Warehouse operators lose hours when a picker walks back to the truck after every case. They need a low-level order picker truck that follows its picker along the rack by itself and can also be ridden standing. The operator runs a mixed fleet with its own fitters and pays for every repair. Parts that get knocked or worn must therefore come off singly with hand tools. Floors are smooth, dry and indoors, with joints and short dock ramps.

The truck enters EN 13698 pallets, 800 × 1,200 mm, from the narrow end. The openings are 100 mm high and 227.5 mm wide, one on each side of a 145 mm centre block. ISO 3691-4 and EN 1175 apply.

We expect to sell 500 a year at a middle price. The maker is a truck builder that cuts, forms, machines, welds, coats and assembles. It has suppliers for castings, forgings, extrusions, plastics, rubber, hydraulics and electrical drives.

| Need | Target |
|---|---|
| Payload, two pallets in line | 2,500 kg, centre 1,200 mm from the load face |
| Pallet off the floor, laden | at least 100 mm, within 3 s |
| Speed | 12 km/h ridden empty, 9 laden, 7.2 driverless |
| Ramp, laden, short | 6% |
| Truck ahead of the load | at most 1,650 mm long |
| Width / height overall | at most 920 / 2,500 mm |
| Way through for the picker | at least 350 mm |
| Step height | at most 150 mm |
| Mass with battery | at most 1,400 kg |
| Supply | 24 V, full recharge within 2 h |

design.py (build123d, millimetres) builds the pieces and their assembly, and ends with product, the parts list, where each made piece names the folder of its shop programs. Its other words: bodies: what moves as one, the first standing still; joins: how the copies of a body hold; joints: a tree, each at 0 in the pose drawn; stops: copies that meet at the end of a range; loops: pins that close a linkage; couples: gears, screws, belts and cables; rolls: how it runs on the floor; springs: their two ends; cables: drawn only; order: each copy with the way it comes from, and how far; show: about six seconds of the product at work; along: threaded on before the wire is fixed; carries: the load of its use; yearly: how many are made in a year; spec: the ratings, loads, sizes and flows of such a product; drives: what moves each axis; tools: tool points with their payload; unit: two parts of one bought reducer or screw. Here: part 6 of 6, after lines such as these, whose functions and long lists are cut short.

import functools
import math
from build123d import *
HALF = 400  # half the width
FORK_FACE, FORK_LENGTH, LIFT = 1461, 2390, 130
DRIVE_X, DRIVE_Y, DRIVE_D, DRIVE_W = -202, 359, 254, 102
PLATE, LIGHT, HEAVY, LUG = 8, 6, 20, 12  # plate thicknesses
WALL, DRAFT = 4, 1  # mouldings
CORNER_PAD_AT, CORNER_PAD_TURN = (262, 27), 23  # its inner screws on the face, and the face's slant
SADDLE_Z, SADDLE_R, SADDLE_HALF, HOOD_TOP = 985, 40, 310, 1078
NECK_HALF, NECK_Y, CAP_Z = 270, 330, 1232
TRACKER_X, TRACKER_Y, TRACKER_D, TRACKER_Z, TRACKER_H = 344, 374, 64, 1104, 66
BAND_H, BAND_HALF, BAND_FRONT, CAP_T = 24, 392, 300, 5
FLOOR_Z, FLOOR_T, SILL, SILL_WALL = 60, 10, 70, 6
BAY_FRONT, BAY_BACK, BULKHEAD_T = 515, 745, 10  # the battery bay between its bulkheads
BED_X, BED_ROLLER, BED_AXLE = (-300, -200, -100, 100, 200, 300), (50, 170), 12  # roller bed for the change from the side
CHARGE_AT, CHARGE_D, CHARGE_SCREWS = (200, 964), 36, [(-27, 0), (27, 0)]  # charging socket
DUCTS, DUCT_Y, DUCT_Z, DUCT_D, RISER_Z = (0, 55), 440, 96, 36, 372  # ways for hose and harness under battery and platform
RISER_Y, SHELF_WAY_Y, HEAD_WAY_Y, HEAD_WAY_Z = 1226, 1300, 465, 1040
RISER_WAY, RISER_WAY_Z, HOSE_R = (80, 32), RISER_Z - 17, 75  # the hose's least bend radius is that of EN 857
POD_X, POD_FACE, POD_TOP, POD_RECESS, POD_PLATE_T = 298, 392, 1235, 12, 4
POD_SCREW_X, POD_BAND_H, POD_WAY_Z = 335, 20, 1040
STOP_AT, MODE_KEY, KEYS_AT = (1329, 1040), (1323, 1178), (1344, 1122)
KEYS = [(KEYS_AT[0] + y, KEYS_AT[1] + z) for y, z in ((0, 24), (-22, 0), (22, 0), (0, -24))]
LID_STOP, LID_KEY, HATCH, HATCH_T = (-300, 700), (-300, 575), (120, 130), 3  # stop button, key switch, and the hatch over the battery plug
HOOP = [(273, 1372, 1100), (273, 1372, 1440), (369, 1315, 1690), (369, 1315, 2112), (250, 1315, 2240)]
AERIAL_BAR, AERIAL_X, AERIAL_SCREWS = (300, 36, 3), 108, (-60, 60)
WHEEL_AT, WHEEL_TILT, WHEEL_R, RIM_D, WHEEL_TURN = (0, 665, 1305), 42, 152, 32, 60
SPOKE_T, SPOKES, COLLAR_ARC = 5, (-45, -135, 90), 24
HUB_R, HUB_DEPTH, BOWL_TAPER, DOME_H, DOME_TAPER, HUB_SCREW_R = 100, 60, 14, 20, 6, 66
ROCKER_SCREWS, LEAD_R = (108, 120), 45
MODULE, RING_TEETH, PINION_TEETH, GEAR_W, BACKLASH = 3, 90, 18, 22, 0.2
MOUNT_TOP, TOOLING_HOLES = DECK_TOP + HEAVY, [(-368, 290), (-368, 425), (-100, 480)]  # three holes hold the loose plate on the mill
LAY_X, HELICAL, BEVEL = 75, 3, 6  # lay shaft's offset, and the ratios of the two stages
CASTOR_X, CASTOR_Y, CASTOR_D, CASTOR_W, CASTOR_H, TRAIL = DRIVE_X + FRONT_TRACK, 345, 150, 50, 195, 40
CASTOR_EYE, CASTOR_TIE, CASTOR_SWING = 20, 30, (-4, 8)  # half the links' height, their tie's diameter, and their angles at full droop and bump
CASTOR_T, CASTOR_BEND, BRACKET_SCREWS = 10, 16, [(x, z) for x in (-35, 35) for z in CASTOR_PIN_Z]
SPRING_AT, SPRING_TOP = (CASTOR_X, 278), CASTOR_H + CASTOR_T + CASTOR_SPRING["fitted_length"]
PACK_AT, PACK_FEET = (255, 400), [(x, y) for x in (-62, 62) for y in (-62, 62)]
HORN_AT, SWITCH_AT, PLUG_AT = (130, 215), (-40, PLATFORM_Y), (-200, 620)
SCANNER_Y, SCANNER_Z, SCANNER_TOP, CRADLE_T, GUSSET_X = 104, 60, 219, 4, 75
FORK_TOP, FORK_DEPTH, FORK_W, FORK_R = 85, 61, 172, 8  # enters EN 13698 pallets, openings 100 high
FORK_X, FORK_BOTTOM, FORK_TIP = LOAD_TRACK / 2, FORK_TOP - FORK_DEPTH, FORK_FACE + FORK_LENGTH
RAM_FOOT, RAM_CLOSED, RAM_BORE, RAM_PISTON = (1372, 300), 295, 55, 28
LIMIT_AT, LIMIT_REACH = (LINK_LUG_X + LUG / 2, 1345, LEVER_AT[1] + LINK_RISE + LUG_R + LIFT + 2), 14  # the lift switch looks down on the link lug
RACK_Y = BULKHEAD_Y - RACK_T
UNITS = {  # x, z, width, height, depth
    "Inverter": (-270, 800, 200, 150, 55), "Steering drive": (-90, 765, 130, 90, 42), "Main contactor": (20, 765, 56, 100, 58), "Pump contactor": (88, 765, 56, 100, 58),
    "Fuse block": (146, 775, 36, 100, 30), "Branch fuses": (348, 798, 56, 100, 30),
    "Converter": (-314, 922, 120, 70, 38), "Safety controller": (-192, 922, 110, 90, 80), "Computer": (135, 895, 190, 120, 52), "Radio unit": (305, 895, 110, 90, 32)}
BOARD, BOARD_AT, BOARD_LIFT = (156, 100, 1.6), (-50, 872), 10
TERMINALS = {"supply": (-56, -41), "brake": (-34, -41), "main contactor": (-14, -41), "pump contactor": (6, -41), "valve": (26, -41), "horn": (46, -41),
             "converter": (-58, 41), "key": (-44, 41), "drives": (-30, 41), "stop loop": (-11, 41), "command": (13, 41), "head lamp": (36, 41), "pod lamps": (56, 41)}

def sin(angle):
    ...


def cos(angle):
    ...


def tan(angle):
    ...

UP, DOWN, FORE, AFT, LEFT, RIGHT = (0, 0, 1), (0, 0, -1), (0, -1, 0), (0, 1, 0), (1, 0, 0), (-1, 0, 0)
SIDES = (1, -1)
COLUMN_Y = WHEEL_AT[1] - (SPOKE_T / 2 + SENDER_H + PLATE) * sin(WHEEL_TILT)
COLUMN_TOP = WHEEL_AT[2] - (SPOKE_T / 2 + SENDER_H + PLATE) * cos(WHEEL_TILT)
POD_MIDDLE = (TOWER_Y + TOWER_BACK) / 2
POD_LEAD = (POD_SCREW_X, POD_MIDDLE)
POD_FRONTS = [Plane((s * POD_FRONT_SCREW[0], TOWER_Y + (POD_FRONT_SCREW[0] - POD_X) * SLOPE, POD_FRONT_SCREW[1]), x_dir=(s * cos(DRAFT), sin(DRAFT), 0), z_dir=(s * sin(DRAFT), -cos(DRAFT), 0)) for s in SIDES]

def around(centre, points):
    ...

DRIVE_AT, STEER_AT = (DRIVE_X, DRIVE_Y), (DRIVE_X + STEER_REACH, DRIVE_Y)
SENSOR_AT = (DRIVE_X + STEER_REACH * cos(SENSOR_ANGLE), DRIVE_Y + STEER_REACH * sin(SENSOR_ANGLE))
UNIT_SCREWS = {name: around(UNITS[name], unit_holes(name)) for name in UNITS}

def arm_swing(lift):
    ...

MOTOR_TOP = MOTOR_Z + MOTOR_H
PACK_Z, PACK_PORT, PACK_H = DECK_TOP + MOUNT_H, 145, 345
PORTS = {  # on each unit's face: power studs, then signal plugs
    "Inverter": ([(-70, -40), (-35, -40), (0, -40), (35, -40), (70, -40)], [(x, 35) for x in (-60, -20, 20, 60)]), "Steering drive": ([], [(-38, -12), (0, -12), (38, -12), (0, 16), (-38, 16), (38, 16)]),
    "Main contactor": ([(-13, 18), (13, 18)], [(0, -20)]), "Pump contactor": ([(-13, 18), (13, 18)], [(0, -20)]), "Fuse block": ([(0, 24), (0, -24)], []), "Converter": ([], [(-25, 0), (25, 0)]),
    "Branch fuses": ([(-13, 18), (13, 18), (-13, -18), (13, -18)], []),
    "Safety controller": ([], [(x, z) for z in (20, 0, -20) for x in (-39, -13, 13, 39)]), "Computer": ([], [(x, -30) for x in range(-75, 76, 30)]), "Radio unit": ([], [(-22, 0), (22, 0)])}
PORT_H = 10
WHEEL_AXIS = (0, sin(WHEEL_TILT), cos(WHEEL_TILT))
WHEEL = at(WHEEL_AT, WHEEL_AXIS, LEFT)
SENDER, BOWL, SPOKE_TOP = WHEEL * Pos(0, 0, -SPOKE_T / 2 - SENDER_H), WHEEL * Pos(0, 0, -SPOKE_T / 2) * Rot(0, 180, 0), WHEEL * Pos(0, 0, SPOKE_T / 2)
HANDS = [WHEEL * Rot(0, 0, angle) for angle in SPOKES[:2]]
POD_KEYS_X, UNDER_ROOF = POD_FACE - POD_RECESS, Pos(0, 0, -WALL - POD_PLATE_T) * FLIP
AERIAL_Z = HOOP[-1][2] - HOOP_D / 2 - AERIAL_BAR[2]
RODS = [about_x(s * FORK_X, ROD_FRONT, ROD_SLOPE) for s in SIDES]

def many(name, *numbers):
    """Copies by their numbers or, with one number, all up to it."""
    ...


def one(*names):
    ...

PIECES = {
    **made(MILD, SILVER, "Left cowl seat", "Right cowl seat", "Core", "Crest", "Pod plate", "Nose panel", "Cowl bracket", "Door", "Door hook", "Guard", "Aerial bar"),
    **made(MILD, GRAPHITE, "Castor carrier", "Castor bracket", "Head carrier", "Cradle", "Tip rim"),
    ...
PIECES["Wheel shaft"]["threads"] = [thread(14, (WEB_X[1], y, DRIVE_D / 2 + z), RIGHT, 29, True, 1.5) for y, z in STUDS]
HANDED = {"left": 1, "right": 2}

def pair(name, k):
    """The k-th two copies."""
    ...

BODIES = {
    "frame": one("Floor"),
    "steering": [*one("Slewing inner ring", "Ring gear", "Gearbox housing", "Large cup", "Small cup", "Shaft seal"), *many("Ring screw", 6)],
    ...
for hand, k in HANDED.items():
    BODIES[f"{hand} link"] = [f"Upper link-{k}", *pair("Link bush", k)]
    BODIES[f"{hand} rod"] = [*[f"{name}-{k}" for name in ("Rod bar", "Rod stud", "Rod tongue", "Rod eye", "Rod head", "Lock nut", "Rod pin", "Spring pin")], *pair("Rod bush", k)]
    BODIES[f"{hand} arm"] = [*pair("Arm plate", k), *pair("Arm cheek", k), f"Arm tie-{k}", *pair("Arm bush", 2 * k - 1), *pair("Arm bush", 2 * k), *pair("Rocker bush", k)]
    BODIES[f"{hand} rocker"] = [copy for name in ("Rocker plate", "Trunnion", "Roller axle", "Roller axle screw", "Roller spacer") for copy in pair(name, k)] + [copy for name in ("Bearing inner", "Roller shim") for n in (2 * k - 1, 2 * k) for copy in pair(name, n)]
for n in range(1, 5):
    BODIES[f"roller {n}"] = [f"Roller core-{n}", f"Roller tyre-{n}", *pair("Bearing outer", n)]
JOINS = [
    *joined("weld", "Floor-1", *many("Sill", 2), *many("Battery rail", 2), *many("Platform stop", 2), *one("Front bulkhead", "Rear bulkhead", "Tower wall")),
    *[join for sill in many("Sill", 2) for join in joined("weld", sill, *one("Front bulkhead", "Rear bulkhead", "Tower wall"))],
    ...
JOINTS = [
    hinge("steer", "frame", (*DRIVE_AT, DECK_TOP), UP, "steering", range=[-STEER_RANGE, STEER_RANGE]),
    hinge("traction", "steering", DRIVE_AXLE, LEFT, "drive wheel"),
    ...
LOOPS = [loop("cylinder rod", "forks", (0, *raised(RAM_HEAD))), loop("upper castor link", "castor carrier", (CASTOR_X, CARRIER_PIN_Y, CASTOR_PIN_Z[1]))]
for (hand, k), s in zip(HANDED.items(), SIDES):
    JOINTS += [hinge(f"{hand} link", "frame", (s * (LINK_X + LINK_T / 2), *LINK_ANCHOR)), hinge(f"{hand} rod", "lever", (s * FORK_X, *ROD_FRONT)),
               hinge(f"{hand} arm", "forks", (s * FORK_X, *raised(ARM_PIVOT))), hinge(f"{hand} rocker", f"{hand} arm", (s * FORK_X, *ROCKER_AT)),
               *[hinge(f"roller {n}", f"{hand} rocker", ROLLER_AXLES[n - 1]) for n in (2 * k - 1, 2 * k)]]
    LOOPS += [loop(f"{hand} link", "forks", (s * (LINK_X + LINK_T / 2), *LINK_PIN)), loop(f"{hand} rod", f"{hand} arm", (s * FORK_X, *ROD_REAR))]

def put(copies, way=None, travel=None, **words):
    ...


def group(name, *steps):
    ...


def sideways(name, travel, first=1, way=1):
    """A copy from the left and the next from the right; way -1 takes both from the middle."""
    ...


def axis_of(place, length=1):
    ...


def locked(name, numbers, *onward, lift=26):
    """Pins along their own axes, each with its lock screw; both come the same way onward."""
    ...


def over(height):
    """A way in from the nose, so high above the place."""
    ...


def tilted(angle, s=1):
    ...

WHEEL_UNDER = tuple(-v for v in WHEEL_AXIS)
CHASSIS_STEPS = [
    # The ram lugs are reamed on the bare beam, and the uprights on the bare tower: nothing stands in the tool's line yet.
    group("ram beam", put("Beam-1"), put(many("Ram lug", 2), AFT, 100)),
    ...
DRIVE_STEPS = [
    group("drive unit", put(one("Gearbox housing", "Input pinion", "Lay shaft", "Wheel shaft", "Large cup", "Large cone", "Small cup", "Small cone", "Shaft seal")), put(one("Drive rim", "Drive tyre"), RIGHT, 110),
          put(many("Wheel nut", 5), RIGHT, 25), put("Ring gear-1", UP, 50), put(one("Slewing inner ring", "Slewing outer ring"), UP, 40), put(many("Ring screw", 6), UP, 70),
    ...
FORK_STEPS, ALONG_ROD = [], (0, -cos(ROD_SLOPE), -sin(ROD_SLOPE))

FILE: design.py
for hand, k in HANDED.items():
    first, second = 2 * k - 1, 2 * k
    FORK_STEPS += [group(f"roller {n}", put([f"Roller core-{n}", f"Roller tyre-{n}"]), put([f"Bearing outer-{2 * n}", f"Bearing inner-{2 * n}"], RIGHT, 20), put(f"Roller spacer-{n}", LEFT, 70),
                         put([f"Bearing outer-{2 * n - 1}", f"Bearing inner-{2 * n - 1}"], LEFT, 20)) for n in (first, second)]
    FORK_STEPS += [group(f"rocker side {n}", put(f"Rocker plate-{n}"), put(f"Trunnion-{n}", way, 20)) for n, way in ((first, LEFT), (second, RIGHT))]
    FORK_STEPS += [
        group(f"{hand} rod head", put(f"Rod head-{k}"), *sideways("Rod bush", 30, first)),
        group(f"{hand} pull rod", put(f"Rod bar-{k}"), put(f"Rod tongue-{k}", tuple(-v for v in ALONG_ROD), 100), put(f"Rod eye-{k}", AFT, 20), put(f"Rod stud-{k}", ALONG_ROD, 110), put(f"Lock nut-{k}", ALONG_ROD, 70), put(f"@{hand} rod head", ALONG_ROD, 55)),
        group(f"{hand} wheel arm", put(f"Arm tie-{k}"), *sideways("Arm cheek", 25, first), *sideways("Arm plate", 25, first), put(pair("Arm bush", first), LEFT, 30), put(pair("Arm bush", second), RIGHT, 30), *sideways("Rocker bush", 20, first),
              put(f"@rocker side {first}", path=[[-20, 0, 0], [0, 0, -80]]), put(f"@rocker side {second}", path=[[20, 0, 0], [0, 0, -80]]),
              put(f"@roller {first}", DOWN, 90), put(f"@roller {second}", DOWN, 90), put(pair("Roller shim", first) + pair("Roller shim", second), DOWN, 50), *locked("Roller axle", [first, second]),
              put(f"@{hand} pull rod", FORE, 80), put(f"Rod pin-{k}", RIGHT, 145), put(f"Spring pin-{k}", axis_of(RODS[k - 1]), 45))]
FORK_STEPS += [
    group("lever", put("Lever tie-1"), *sideways("Lever web", 20), *sideways("Lever hub", 40), put(many("Lever crank", 2, 3), DOWN, 40), put(many("Lever crank", 1, 4), DOWN, 40), put(many("Lever keeper", 2), DOWN, 40), *sideways("Lever arm", 40),
          *sideways("Shaft bush", 45), *sideways("Shaft bush", 45, 3), *sideways("Lever bush", 25)),
    *[group(f"{hand} link", put(f"Upper link-{k}"), put(pair("Link bush", k), LEFT, 25)) for hand, k in HANDED.items()],
    group("fork frame", put("Heel wall-1"), put(many("Blade", 2), DOWN, 20), put(many("Doubler", 4) + many("Pivot spacer", 2), DOWN, 70), *sideways("Pivot boss", 20), *sideways("Pivot boss", 20, 3),
          put(many("Pivot bridge", 2), DOWN, 70), put(many("Pivot lug", 4), DOWN, 70), put(many("Tip plate", 2), AFT, 20), put(many("Tip rim", 2), DOWN, 20),
          put(many("Cheek", 2) + many("Link lug", 2) + many("Heel rib", 2), FORE, 20), put(many("Heel bar", 3), FORE, 80), put(many("Heel lug", 2), FORE, 60), put(many("Guard bar", 2) + many("Inner guard bar", 2), FORE, 50),
          put("Guard-1", UP, 700), put(many("Guard eye", 4) + many("Guard plug", 2), DOWN, 20), put("@lever", path=[[0, 0, 15], [0, -150, 0]]), put(many("Axle shim", 4), FORE, 70), *locked("Lever axle", [1, 2]),
          *[put(f"@{hand} wheel arm", DOWN, 100) for hand in HANDED], put(many("Arm shim", 4), DOWN, 70), *locked("Arm pivot", [1, 2]), *locked("Clevis pin", [1, 2], lift=32)),
    put("Lift switch-1", UP, 40), *[put(f"@{hand} link", AFT, 150) for hand in HANDED], put(many("Lever shim", 5, 6, 7, 8), AFT, 50), *locked("Lever pin", [3, 4]),
    put(one("Cylinder barrel", "Cylinder rod"), AFT, 100), *locked("Ram pin", [1]),
    put("@fork frame", path=[[0, 0, -LIFT], [0, 250, 0]]), put(many("Lever shim", 4), DOWN, 60), *locked("Lever pin", [1, 2], [0, 0, -100]), *locked("Link pin", [1, 2], [0, -150, 0]), *locked("Ram pin", [2], [0, -220, 0]),
]
CONTROL_STEPS = [
    group("rack", put("Rack-1"), put(one(*UNITS), FORE, 20), put(many("Unit screw", sum(map(len, UNIT_SCREWS.values()))), FORE, 20), put(many("Standoff", 4), FORE, 15), put("Interface board-1", FORE, 20), put(many("Board screw", 4), FORE, 15)),
    put(many("Pack mount", 4), UP, 20), put(one("Oil tank", "Pump block", "Pump motor"), path=over(130)), put(many("Pack screw", 4), path=over(380)),
    put("@rack", FORE, 400), put(many("Rack screw", 4), FORE, 25), put("Horn-1", UP, 20), put("Horn screw-1", UP, 25),
    group("scanner", put("Cradle-1"), put([*many("Cradle nut", 2), "Level nut-1"], DOWN, 60), put(one("Scanner", "Scanner window"), DOWN, 60), put(many("Scanner screw", 4), UP, 20)),
    put("@scanner", FORE, 200), *sideways("Cradle screw", 25), put("Level spring-1", AFT, 60), put("Level screw-1", UP, 70),
    put(many("Platform mount", 4), UP, 20), put("Presence switch-1", UP, 60), put(many("Presence screw", 2), UP, 20), put("Platform-1", UP, 60), put([*many("Platform screw", 4), "Striker-1"], UP, 25), put("Mat-1", UP, 30), put(many("Tread", 2), UP, 20),
]
COVER_STEPS = [
    group("nose panel", put("Nose panel-1"), put(many("Cowl bracket", 2), UP, 20), put(one("Centre pad", "Strip pad"), FORE, 20), put(many("Pad screw", 4) + many("Strip screw", 2), FORE, 35)),
    put("@nose panel", FORE, 120), put(many("Panel screw", 3), UP, 35),
    *[step for k, s in enumerate(SIDES) for way in [(s * sin(CORNER_PAD_TURN), -cos(CORNER_PAD_TURN), 0)] for step in (put(f"Corner pad-{k + 1}", way, 40), put(many("Corner screw", *range(4 * k + 1, 4 * k + 5)), way, 40))],
    put("Hood-1", FORE, 350), put(many("Hood washer", 2), UP, 20), put(many("Hood screw", 2), UP, 20), put("Badge panel-1", FORE, 30), put("Cowl-1", FORE, 330), put(many("Cowl washer", 2), FORE, 20), put(many("Cowl screw", 2), FORE, 20),
    group("head", put("Head carrier-1"), put("Small bush-1", DOWN, 15), put("Large bush-6", UP, 15), put("Large bush-7", AFT, 90), put(many("Head post", 4), FORE, 20), put(many("Tracker shelf", 2), FORE, 20), *[put([f"Tracking laser-{k}", f"Tracker hood-{k}"], UP, 20) for k in (1, 2)], put(many("Tracker screw", 4), DOWN, 20),
          put("Head housing-1", FORE, 150), put("Name plate-1", FORE, 20), put(many("Name plate washer", 4), FORE, 20), put(many("Name plate screw", 4), FORE, 30), put("Light band-1", UP, 20), put("Head lamp-1", UP, 30), put("Head cap-1", UP, 20), put(many("Cap screw", 4), UP, 45)),
    put("@head", UP, 120), put(many("Carrier screw", 4), UP, 25),
    *[put([f"Bed roller-{n}", f"Bed axle-{n}"], UP, 50) for n in range(1, len(BED_X) + 1)], put("Charging socket-1", AFT, 60), put(many("Socket screw", 2), AFT, 20),
    put(many("Door peg", 2), UP, 20), put("Battery-1", LEFT, 820), put(many("Battery washer", 2), AFT, 20), put(many("Battery screw", 2), AFT, 35),
    *[step for k, s in enumerate(SIDES, 1) for step in (group(f"door {k}", put(f"Door-{k}"), put([f"Door cup-{k}"], (s, 0, 0), 30), put(f"Door hook-{k}", (-s, 0, 0), 30)),
                                                        put(f"@door {k}", path=[[0, 0, 7], [70 * s, 0, 0]]), put(f"Door screw-{k}", (s, 0, 0), 45))],
    group("lid", put("Lid-1"), put(["Stop body-3", "Stop head-3"], UP, 45), put("Stop nut-3", DOWN, 45), put("Key switch-1", UP, 30), put("Key switch nut-1", DOWN, 90)), put("@lid", UP, 110),
    put("Battery plug-1", UP, 200), put("Hatch-1", UP, 20), put(many("Column spacer", 4), UP, 15),
    group("column", put("Column-1"), put("Column foot-1", DOWN, 20), put("Column head-1", WHEEL_AXIS, 20)), put("@column", UP, 20), put(many("Column screw", 4), UP, 30),
    put(one("Sender case", "Sender shaft"), WHEEL_AXIS, 20), put(many("Sender screw", 4), WHEEL_AXIS, 20),
    group("hand wheel", put("Wheel frame-1"), put("Wheel rim-1", in_place="poured"), put("Wheel bush-1", WHEEL_AXIS, 25), put(many("Collar", 1, 3), WHEEL_AXIS, 30), put(many("Collar", 2, 4), WHEEL_UNDER, 30), put("Hub bowl-1", WHEEL_UNDER, 20), put(many("Bowl screw", 3), WHEEL_UNDER, 75),
          *[put([f"Travel switch-{k}", f"Travel paddle-{k}"], WHEEL_UNDER, 80) for k in (1, 2)], put(many("Switch screw", 4), WHEEL_AXIS, 20)),
    put("@hand wheel", WHEEL_AXIS, 80), put(many("Wheel screw", 3), WHEEL_AXIS, 20), put("Hub dome-1", WHEEL_AXIS, 30), put(many("Dome screw", 3), WHEEL_AXIS, 35), put("Display-1", WHEEL_AXIS, 20),
    group("hoop", put("Hoop-1"), put("Aerial bar-1", DOWN, 40), put(many("Aerial screw", 2), FORE, 20), put("Hoop bush-1", AFT, 15), put(many("Aerial", 2), DOWN, 20)), put("@hoop", UP, 130), put(many("Hoop screw", 4), AFT, 12),
    put(one("Knee cover", "Liner"), FORE, 100), put(many("Cover washer", 6), FORE, 45), put(many("Cover screw", 6), FORE, 45), put("Cushion-1", FORE, 40),
    put(many("Lower grip post", 2) + many("Upper grip post", 2), FORE, 65), *[step for k in (1, 2) for step in (group(f"grip {k}", put(f"Grip core-{k}"), put(f"Grip-{k}", in_place="poured")), put(f"@grip {k}", FORE, 40))],
    put(many("Lower grip screw", 2) + many("Upper grip screw", 2), FORE, 130), put(many("Grip cap", 4), FORE, 10),
]
for (hand, k), s in zip(HANDED.items(), SIDES):
    out, back, keys = (s, 0, 0), (-s, 0, 0), range(k, 9, 2)
    COVER_STEPS += [
        group(f"{hand} pod", put(f"{hand.title()} pod-1"), put([f"Stop body-{k}", f"Stop head-{k}"], out, 55), put([f"Mode key-{k}", *many("Side key", *keys)], out, 40), put([f"Stop nut-{k}", f"Mode key nut-{k}", *many("Side key nut", *keys)], back, 100)),
        put(f"@{hand} pod", out, 120), *[put(f"{name}-{k}", tuple(POD_FRONTS[k - 1].z_dir), 20) for name in ("Pod washer", "Pod front screw")], put(f"Pod band-{k}", tilted(DRAFT, s), 20), put(f"Pod lamp-{k}", tilted(DRAFT, s), 25), put(f"Pod cap-{k}", tilted(DRAFT, s), 20), put(pair("Pod screw", k), tilted(DRAFT, s), 50)]

# ================================================================ wiring
def cable(d, finish, *corners, start="frame", end="frame", radius=None):
    """Straight runs between the corners, which are rounded to the radius, or to more than three diameters."""
    points = [Vector(p) for p in corners]
    ways = [(b - a).normalized() for a, b in zip(points, points[1:])]
    through = [[start, points[0], ways[0]]]
    for corner, into, away in zip(points[1:], ways, ways[1:]):
        short = (radius or 3.6 * d) * tan(into.get_angle(away) / 2)
        through += [["frame", corner - into * short, into], ["frame", corner + away * short, away]]
    through.append([end, points[-1], ways[-1]])
    return {"d": d, "finish": finish, "through": [[start if start == end else body, [round(v, 2) for v in point], [round(v, 4) for v in way]] for body, point, way in through]}


def port(name, kind, k, y):
    """A unit's stud (kind 0) or plug (1), and the point before it at y."""
    x, z, _, _, depth = UNITS[name]
    u, v = PORTS[name][kind][k]
    return [(x + u, RACK_Y - depth - PORT_H, z + v), (x + u, y, z + v)]


def stud(name, k, y):
    return port(name, 0, k, y)


def plug(name, k, y):
    return port(name, 1, k, y)


def terminal(name, y):
    (x, z), = around(BOARD_AT, [TERMINALS[name]])
    return [(x, RACK_Y - BOARD_LIFT - BOARD[2], z), (x, y, z)]


def from_battery(x, z, to):
    """Out of the plug in a loop, which lets it be lifted out and laid aside, and forward through the bulkhead."""
    return [(PLUG_AT[0] - 22, PLUG_AT[1] + 30, z), (-320, PLUG_AT[1] + 30, z), (-320, PLUG_AT[1] - 58, z), (x, PLUG_AT[1] - 58, z), (x, to, z)]


CHARGER_BACK = BAY_BACK + PLATE - 50


def to_charger(x, z):
    return [(PLUG_AT[0] + 22, PLUG_AT[1] + 30 - x, z), (CHARGE_AT[0] + x, PLUG_AT[1] + 30 - x, CHARGE_AT[1]), (CHARGE_AT[0] + x, CHARGER_BACK, CHARGE_AT[1])]


def to_head(x, z):
    return [(x, 410, 915), (x, HEAD_WAY_Y, 945), (x, HEAD_WAY_Y, z), (x, TRACKER_Y, z)]


def to_cockpit(x, z, off=0):
    """Through the bulkhead, over the battery and up the column."""
    return [(x - 26, 420, z), (x - 26, 560, z), (x, COLUMN_Y + off, z + 20), (x, COLUMN_Y + off, COLUMN_TOP - off * tan(WHEEL_TILT / 2))]


def from_rocker(hand, x):
    """Through the spoke, over the wheel frame and down through its middle."""
    return on_wheel((ROCKER_SCREWS[0] - 6, 0, -6), (LEAD_R + 6, 0, -6), (LEAD_R - 8, 0, 12), place=hand) + on_wheel((x, -3, 12))


def to_tower(across_it, off):
    """Down through the drive plate, under battery and platform, and up behind the knee cover."""
    x = DUCTS[1] + across_it
    return [(x, 385, 690), (x, DUCT_Y + off, 610), (x, DUCT_Y + off, DUCT_Z - 4 + off), (x, RISER_Y - off, DUCT_Z - 4 + off), (x, RISER_Y - off, RISER_Z + off), (x, SHELF_WAY_Y - off, RISER_Z + off)]


def on_wheel(*points, place=WHEEL):
    return [(place * Pos(p)).position for p in points]


PLUS, MINUS, PHASE, SIGNAL = "red rubber", "black rubber", "orange rubber", "grey rubber"
BOARD_MINUS = [(x + 4, y, z) for x, y, z in terminal("supply", 395)]
SAFE_SUPPLY, SAFE_STOP, SAFE_KEYS, SAFE_SCANNER, SAFE_CAN, SAFE_MOTION, SAFE_CHARGE, SAFE_LOAD, SAFE_POWER, SAFE_STEER, SAFE_WHEEL, SAFE_TRAVEL = range(12)  # the safety controller's plugs
HOSE_Z = FLOOR_Z + FLOOR_T + 8
STEER_STOP, STEER_WHEEL = 4, 5  # the steering drive's plugs for safe torque off and the hand wheel
# Supply rails
#   24 V power: battery plug, strip fuse 250 A, main contactor; 35 mm2 to the inverter (350 A peak), 25 mm2 to the pump contactor and pump (150 A). The charging socket hangs on the battery plug,
#     behind the battery's own switch.
#   24 V steering: from the strip fuse, ahead of the main contactor, through the 50 A branch fuse in 6 mm2; the truck goes on steering while it stops, until the safety controller takes the torque off.
#   24 V control: from the strip fuse through the 20 A branch fuse to the interface board, fused there with 15 A; it feeds brake, contactor coils, lowering valve, horn and lamps.
#   24 V keyed, 6 A: the key switch pulls the board's key relay. It feeds the converter, the stop and command plugs, and both drives' key inputs, which precharge the inverter. With the key off nothing draws current.
#   24 V isolated, 4 A: from the converter to computer, safety controller, radio and all sensors. What these two switch or read on the board goes through isolated channels, with the board's own plus and minus.
# Drivers and inputs
#   traction motor: inverter, three phase cables; encoder and winding sensor: inverter plug.   steering motor, its encoder and the angle sensor: steering drive.
#   pump motor: pump contactor.   brake, both contactor coils, lowering valve, horn and lamps: one MOSFET each on the interface board, set by the computer over the command plug.
#   scanner, presence switch, the three stop buttons, the pod keys, the second channels of encoder and angle sensor, and the lift's pressure sensor: safety controller. It picks the scanner's field
#     by speed and steering angle, and allows 12 km/h ridden and empty, 9 laden and 7.2 driverless.
#   stop: its two outputs hold the board's two force-guided relays, and either drops brake, contactors and valve; a third takes the inverter's torque off. It reads back both relays, their rail
#     and the main contactor's mirror contact before each start.
#   steering stop: a fourth output holds the steering drive's safe torque off. After a stop it drops at standstill or within 3 s, and on a steering fault at once.
#   hand-wheel sender: both channels to the steering drive, which steers from them while the truck is ridden, and both to the safety controller, which compares them with the wheel's angle.
#   handle switches, with two channels from each travel rocker: safety controller. It compares demand with speed and direction, and stops the truck if either comparison fails.
#   charging socket: one pilot pair to the safety controller, which holds brake, contactors and both drives off while a plug is in. The other pair and the charger's CAN go to the battery's management board,
#     which releases and throttles the charger, and opens the battery's switch when the pilots part, before the power contacts do.
#   tracking lasers, the scanner's Ethernet, radio, display, lift switch: computer. It has the ramps in its map, keeps the forks raised on them, and lets the truck onto one only when the lift switch finds the forks up.
#   CAN: battery, safety controller (which passes on keys, rockers, presence and stop state), computer, inverter, steering drive.
# Plugs, cable lugs, and the ties that hold the harness every 200 are not drawn
CABLES = [
    cable(12, PLUS, *from_battery(-42, 957, 385), *stud("Fuse block", 0, 385)[::-1]),
    cable(12, MINUS, *from_battery(-95, 943, 365), *stud("Inverter", 3, 365)[::-1]),
    cable(5, SIGNAL, *from_battery(-68, 950, 402), *plug("Safety controller", SAFE_CAN, 372)[::-1]),
    cable(12, PLUS, *to_charger(8, 958)),
    cable(12, MINUS, *to_charger(-8, 944)),
    cable(5, SIGNAL, (PLUG_AT[0] + 22, PLUG_AT[1] + 10, 966), (CHARGE_AT[0], PLUG_AT[1] + 10, CHARGE_AT[1] + 12), (CHARGE_AT[0], CHARGER_BACK, CHARGE_AT[1] + 12)),
    cable(4, SIGNAL, *plug("Safety controller", SAFE_CHARGE, 362), (-56, 362, 940), (-56, PLUG_AT[1] - 20, 940), (CHARGE_AT[0], PLUG_AT[1] - 20, 940), (CHARGE_AT[0], CHARGER_BACK - 25, CHARGE_AT[1] - 12), (CHARGE_AT[0], CHARGER_BACK, CHARGE_AT[1] - 12)),
    cable(9, MINUS, *stud("Inverter", 3, 385), (-100, 420, PACK_Z + PACK_H - 70), (PACK_AT[0] - 70, 420, PACK_Z + PACK_H - 70)),
    cable(12, PLUS, *stud("Fuse block", 1, 360), *stud("Main contactor", 1, 360)[::-1]),
    cable(12, PLUS, *stud("Main contactor", 0, 325), *stud("Inverter", 4, 325)[::-1]),
    cable(9, PLUS, *stud("Main contactor", 0, 392), *stud("Pump contactor", 0, 392)[::-1]),
    cable(9, PLUS, *stud("Pump contactor", 1, 380), (101, 380, PACK_Z + PACK_H - 70), (PACK_AT[0] - 70, 380, PACK_Z + PACK_H - 70)),
    *[cable(12, PHASE, *stud("Inverter", k, 382), (DRIVE_X + x, DRIVE_Y - 98, 752), (DRIVE_X + x, DRIVE_Y - 98, MOTOR_TOP - 50)) for k, x in enumerate((-30, 0, 30))],
    cable(6, SIGNAL, *plug("Inverter", 0, 400), (-365, 359, 790), (-345, 359, MOTOR_TOP - 12), (DRIVE_X - 98, DRIVE_Y, MOTOR_TOP - 12)),
    cable(6, SIGNAL, *terminal("brake", 410), (-92, DRIVE_Y, MOTOR_TOP + 38), (DRIVE_X + 83, DRIVE_Y, MOTOR_TOP + 38)),
    cable(6, PLUS, *stud("Fuse block", 1, 402), *stud("Branch fuses", 0, 402)[::-1]),
    cable(6, PLUS, *stud("Branch fuses", 1, 394), *plug("Steering drive", 0, 394)[::-1]),
    cable(6, MINUS, *stud("Inverter", 3, 406), *plug("Steering drive", 0, 416)[::-1]),
    cable(9, PHASE, *plug("Steering drive", 2, 400), (*STEER_AT, 740), (*STEER_AT, MOUNT_TOP + 276)),
    cable(6, SIGNAL, *plug("Steering drive", 1, 325), (-108, 300, 600), (*SENSOR_AT, 500), (*SENSOR_AT, MOUNT_TOP + 54)),
    cable(4, PLUS, *stud("Fuse block", 1, 412), (172, 412, 780), *stud("Branch fuses", 2, 412)[::-1]),
    cable(4, PLUS, *stud("Branch fuses", 3, 385), *terminal("supply", 385)[::-1]),
    cable(4, MINUS, *stud("Inverter", 3, 395), *BOARD_MINUS[::-1]),
    cable(4, SIGNAL, *terminal("main contactor", 410), *plug("Main contactor", 0, 410)[::-1]),
    cable(4, SIGNAL, *terminal("pump contactor", 400), *plug("Pump contactor", 0, 400)[::-1]),
    cable(5, SIGNAL, *terminal("valve", 345), (120, 275, 600), (PACK_AT[0] + 18, 275, PACK_Z + PACK_PORT + 6), (PACK_AT[0] + 18, PACK_AT[1] - 100, PACK_Z + PACK_PORT + 6)),
    cable(5, SIGNAL, *terminal("horn", 310), (HORN_AT[0], 260, 420), (HORN_AT[0], HORN_AT[1] - 30, 420)),
    cable(5, SIGNAL, *terminal("converter", 375), *plug("Converter", 0, 375)[::-1]),
    cable(5, SIGNAL, *plug("Converter", 1, 385), *plug("Safety controller", SAFE_SUPPLY, 385)[::-1]),
    cable(5, SIGNAL, *plug("Converter", 1, 355), *plug("Computer", 0, 355)[::-1]),
    cable(5, SIGNAL, *terminal("stop loop", 384), *plug("Safety controller", SAFE_STOP, 384)[::-1]),
    cable(5, SIGNAL, *plug("Safety controller", SAFE_CAN, 315), *plug("Computer", 1, 315)[::-1]),
    cable(5, SIGNAL, *plug("Safety controller", SAFE_MOTION, 345), (-352, 350, 860), (-335, DRIVE_Y, MOTOR_TOP - 8), (DRIVE_X - 98, DRIVE_Y, MOTOR_TOP - 8)),
    cable(5, SIGNAL, *plug("Safety controller", SAFE_MOTION, 310), (-112, 290, 600), (SENSOR_AT[0] + 3, SENSOR_AT[1], 500), (SENSOR_AT[0] + 3, SENSOR_AT[1], MOUNT_TOP + 54)),
    cable(4, SIGNAL, *plug("Safety controller", SAFE_POWER, 378), *plug("Inverter", 3, 378)[::-1]),
    cable(4, SIGNAL, *plug("Safety controller", SAFE_STEER, 386), *plug("Steering drive", STEER_STOP, 386)[::-1]),
    cable(4, SIGNAL, *plug("Safety controller", SAFE_POWER, 366), *plug("Main contactor", 0, 366)[::-1]),
    cable(4, SIGNAL, *plug("Safety controller", SAFE_LOAD, 335), (120, 335, 650), (120, PACK_AT[1] + 32, PACK_Z + PACK_PORT + 12), (PACK_AT[0] - 88, PACK_AT[1] + 32, PACK_Z + PACK_PORT + 12)),
    *[cable(4, SIGNAL, *terminal("drives", y), *plug(name, 3, y)[::-1]) for name, y in (("Inverter", 390), ("Steering drive", 420))],
    cable(6, SIGNAL, *terminal("command", 400), *plug("Computer", 0, 400)[::-1]),
    cable(5, SIGNAL, *plug("Computer", 1, 338), *plug("Inverter", 1, 338)[::-1]),
    cable(5, SIGNAL, *plug("Inverter", 2, 409), *plug("Steering drive", 3, 409)[::-1]),
    cable(5, SIGNAL, *plug("Computer", 4, 410), *plug("Radio unit", 0, 410)[::-1]),
    cable(6, SIGNAL, *plug("Safety controller", SAFE_SCANNER, 345), (25, 300, 880), (25, 207, 560), (25, 207, 170), (25, SCANNER_Y + 66, 170)),
    cable(6, SIGNAL, *plug("Computer", 5, 345), (31, 300, 840), (31, 207, 560), (31, 207, 170), (31, SCANNER_Y + 66, 170)),
    *[cable(6, SIGNAL, *plug("Computer", 2, 395 - 5 * s), *to_head(6 * s, HEAD_WAY_Z - 2), (200 * s, TRACKER_Y, 1140), (s * (TRACKER_X - TRACKER_D / 2 + 1), TRACKER_Y, 1140)) for s in SIDES],
    cable(4, SIGNAL, *terminal("head lamp", 435), (0, 435, 935), (0, HEAD_WAY_Y - 7, 960), (0, HEAD_WAY_Y - 7, HEAD_WAY_Z + 6), (0, TRACKER_Y, HEAD_WAY_Z + 6), (0, TRACKER_Y, CAP_Z + 18), (0, BAND_FRONT + 42, CAP_Z + 6)),
    cable(6, SIGNAL, *plug("Computer", 3, 380), *to_cockpit(0, 958, 2), *on_wheel((0, 2, SPOKE_T / 2 + DOME_H)), end="hand wheel"),
    *[cable(4, SIGNAL, *plug(name, k, 380), (x - 26, 380, 950), *to_cockpit(x, 950)[1:], *on_wheel((x, 0, 0), place=SENDER)) for name, k, x in (("Safety controller", SAFE_WHEEL, -7.5), ("Steering drive", STEER_WHEEL, 7.5))],
    *[cable(3, SIGNAL, *plug("Safety controller", SAFE_TRAVEL, 375 + x), (x - 26, 375 + x, 941), *to_cockpit(x, 941, -3)[1:], *from_rocker(hand, x)[::-1], end="hand wheel") for hand, x in zip(HANDS, (3, -3))],
    cable(5, SIGNAL, *plug("Safety controller", SAFE_KEYS, 370), (-80, 370, 962), (-80, 545, 962), (-130, 545, 1010), (LID_STOP[0] - 25, 545, 1010), (LID_STOP[0] - 25, 650, 1010), (*LID_STOP, 1010), (*LID_STOP, HOOD_TOP - 38)),
    cable(4, SIGNAL, *terminal("key", 430), (-62, 430, 960), (-62, 538, 960), (-130, 538, 1020), (LID_KEY[0], 538, 1020), (*LID_KEY, 1020), (*LID_KEY, HOOD_TOP - 22)),
    cable(5, SIGNAL, *plug("Safety controller", SAFE_KEYS, 330), *to_tower(-11, 4)[:3], (DUCTS[1] - 11, 850, DUCT_Z), (DUCTS[1] - 20, SWITCH_AT[1], 88), (SWITCH_AT[0] + 15, SWITCH_AT[1], 88)),
    *[cable(8, SIGNAL, *plug("Safety controller", SAFE_KEYS, 350 + 10 * s), *to_tower(5 * s, 5), (DUCTS[1] + 5 * s, SHELF_WAY_Y - 5, POD_WAY_Z), (200 * s, POD_MIDDLE, POD_WAY_Z), (315 * s, POD_MIDDLE, POD_WAY_Z), (s * (POD_KEYS_X - 38), *STOP_AT)) for s in SIDES],
    *[cable(4, SIGNAL, (s * (POD_KEYS_X - 38), *STOP_AT), (s * 325, *STOP_AT), (s * 325, *key), (s * (POD_KEYS_X - 22), *key)) for s in SIDES for key in (MODE_KEY, *KEYS)],
    *[cable(4, SIGNAL, *terminal("pod lamps", 362 + 3 * s), *to_tower(10 * s, -2), (DUCTS[1] + 10 * s, SHELF_WAY_Y + 2, POD_WAY_Z - 30), (200 * s, POD_MIDDLE - 7, POD_WAY_Z), (312 * s, POD_MIDDLE - 7, POD_WAY_Z),
            (312 * s, POD_MIDDLE - 7, POD_TOP - 60), (s * POD_LEAD[0], POD_LEAD[1], POD_TOP - 30), (s * POD_LEAD[0], POD_LEAD[1], POD_TOP + 19), (s * (POD_FACE - 34), POD_MIDDLE, POD_TOP + 7), radius=12) for s in SIDES],
    cable(4, SIGNAL, *plug("Computer", 4, 370), *to_tower(6, -4), (DUCTS[1] + 6, SHELF_WAY_Y + 4, LIMIT_AT[2] + 90), (*LIMIT_AT[:2], LIMIT_AT[2] + 90), (*LIMIT_AT[:2], LIMIT_AT[2] + 50)),
    cable(4, MINUS, *plug("Radio unit", 1, 385), (150, 345, 830), *to_tower(-3, -4), (DUCTS[1] - 3, SHELF_WAY_Y + 4, POD_WAY_Z - 40), (200, POD_MIDDLE + 6, POD_WAY_Z - 4), (HOOP[0][0], POD_MIDDLE + 6, POD_WAY_Z - 4), (*HOOP[0][:2], POD_WAY_Z + 10),
          *HOOP[1:], (0, *HOOP[-1][1:]), (0, HOOP[-1][1] + 42, HOOP[-1][2]), (AERIAL_X, HOOP[-1][1] + 42, AERIAL_Z - 6), (AERIAL_X, HOOP[-1][1] + 19, AERIAL_Z - 6)),
    cable(4, MINUS, *[(s * (AERIAL_X - 38), HOOP[-1][1], AERIAL_Z - 6) for s in SIDES]),
    cable(13, "black rubber", (PACK_AT[0] - 66, PACK_AT[1], PACK_Z + PACK_PORT), (40, PACK_AT[1], PACK_Z + PACK_PORT), (DUCTS[0], DUCT_Y, 460), (DUCTS[0], DUCT_Y, DUCT_Z - 7), (DUCTS[0], BAY_BACK + 30, DUCT_Z - 7), (DUCTS[0], BAY_BACK + 130, HOSE_Z),
          (DUCTS[0], RISER_Y, HOSE_Z), (DUCTS[0], RISER_Y, RISER_Z), (0, RAM_FOOT[0] - 42, RISER_Z), end="cylinder barrel", radius=HOSE_R),  # pressure hose, G3/8
]


def lifting(*heights):
    return [{"move": {"lift": height - LIFT, **{f"{hand} rocker": round(arm_swing(height) - arm_swing(LIFT), 1) for hand in HANDED}}, "seconds": 0.3, "steady": True} for height in heights]


product = {
    "name": "Autonomous order picker truck",
    "yearly": 500,
    "pieces": PIECES,
    "bodies": BODIES,
    "joins": JOINS,
    "joints": JOINTS,
    "loops": LOOPS,
    "stops": [{"joint": "lift", "at": end, "between": one("Cylinder rod", "Cylinder barrel")} for end in (-LIFT, 0)]
    + [{"joint": joint, "at": end, "between": one("Castor carrier", stop)} for joint in ("lower castor link", "upper castor link", "castor carrier") for end, stop in zip(CASTOR_SWING, ("Castor bracket", "Drive plate"))]
    + [{"joint": "hand wheel", "at": s * WHEEL_TURN, "between": one("Sender shaft", "Sender case")} for s in SIDES],
    "couples": [
        {"follows": "steering pinion", "drive": "steer", "ratio": -RING_TEETH / PINION_TEETH, "between": one("Pinion", "Ring gear")},
        {"follows": "sensor gear", "drive": "steer", "ratio": -RING_TEETH / PINION_TEETH, "between": one("Sensor gear", "Ring gear")},
        {"follows": "lay shaft", "drive": "traction", "ratio": BEVEL, "between": one("Lay shaft", "Wheel shaft"), "unit": True},
        {"follows": "traction rotor", "drive": "lay shaft", "ratio": -HELICAL, "between": one("Input pinion", "Lay shaft"), "unit": True}],
    "springs": [{"copy": "Castor spring-1", "from": ["frame", [*SPRING_AT, SPRING_TOP]], "to": ["castor carrier", [*SPRING_AT, CASTOR_H + CASTOR_T]]}],
    "rolls": {"along": list(FORE), "driven_by": "traction", "wheels": [["traction", "Drive tyre-1"], ["castor wheel", "Castor tyre-1"], *[[f"roller {n}", f"Roller tyre-{n}"] for n in range(1, 5)]]},
    "drives": [
        {"joint": "traction", "by": one("Traction stator", "Traction rotor"), "rated": 180, "peak": 520, "speed": 1506, "brake": True, "with": "steer"},
        {"joint": "steer", "by": one("Steering motor", "Steering shaft"), "rated": 245, "peak": 490, "speed": 75},
        {"joint": "lift", "by": one("Cylinder barrel", "Cylinder rod"), "rated": 36000, "peak": 42000, "speed": 64, "brake": True}],  # the pack's check valve holds the load, not a brake
    "tools": [{"on": "Blade-1", "at": [0, FORK_FACE + 1200, FORK_TOP + LIFT], "payload_kg": 2500}],
    "carries": [{"on": many("Blade", 2), "newtons": 24500}, {"on": one("Mat"), "newtons": 1200}],
    "cables": CABLES,
    "order": CHASSIS_STEPS + DRIVE_STEPS + FORK_STEPS + CONTROL_STEPS + COVER_STEPS,
    "show": [*lifting(104, 78, 52, 26, 0), {"move": {"traction": -270}, "seconds": 1}, *lifting(26, 52, 78, 104, LIFT), {"move": {"traction": 270}, "seconds": 1.3},
             {"move": {"steer": 60, "hand wheel": 40}, "seconds": 0.7}, {"move": {"steer": -35, "hand wheel": -25}, "seconds": 0.8}],
    "spec": {"size": [FORK_TIP, 2 * HALF, None], "grams": 1250000, "volts": 24},
}
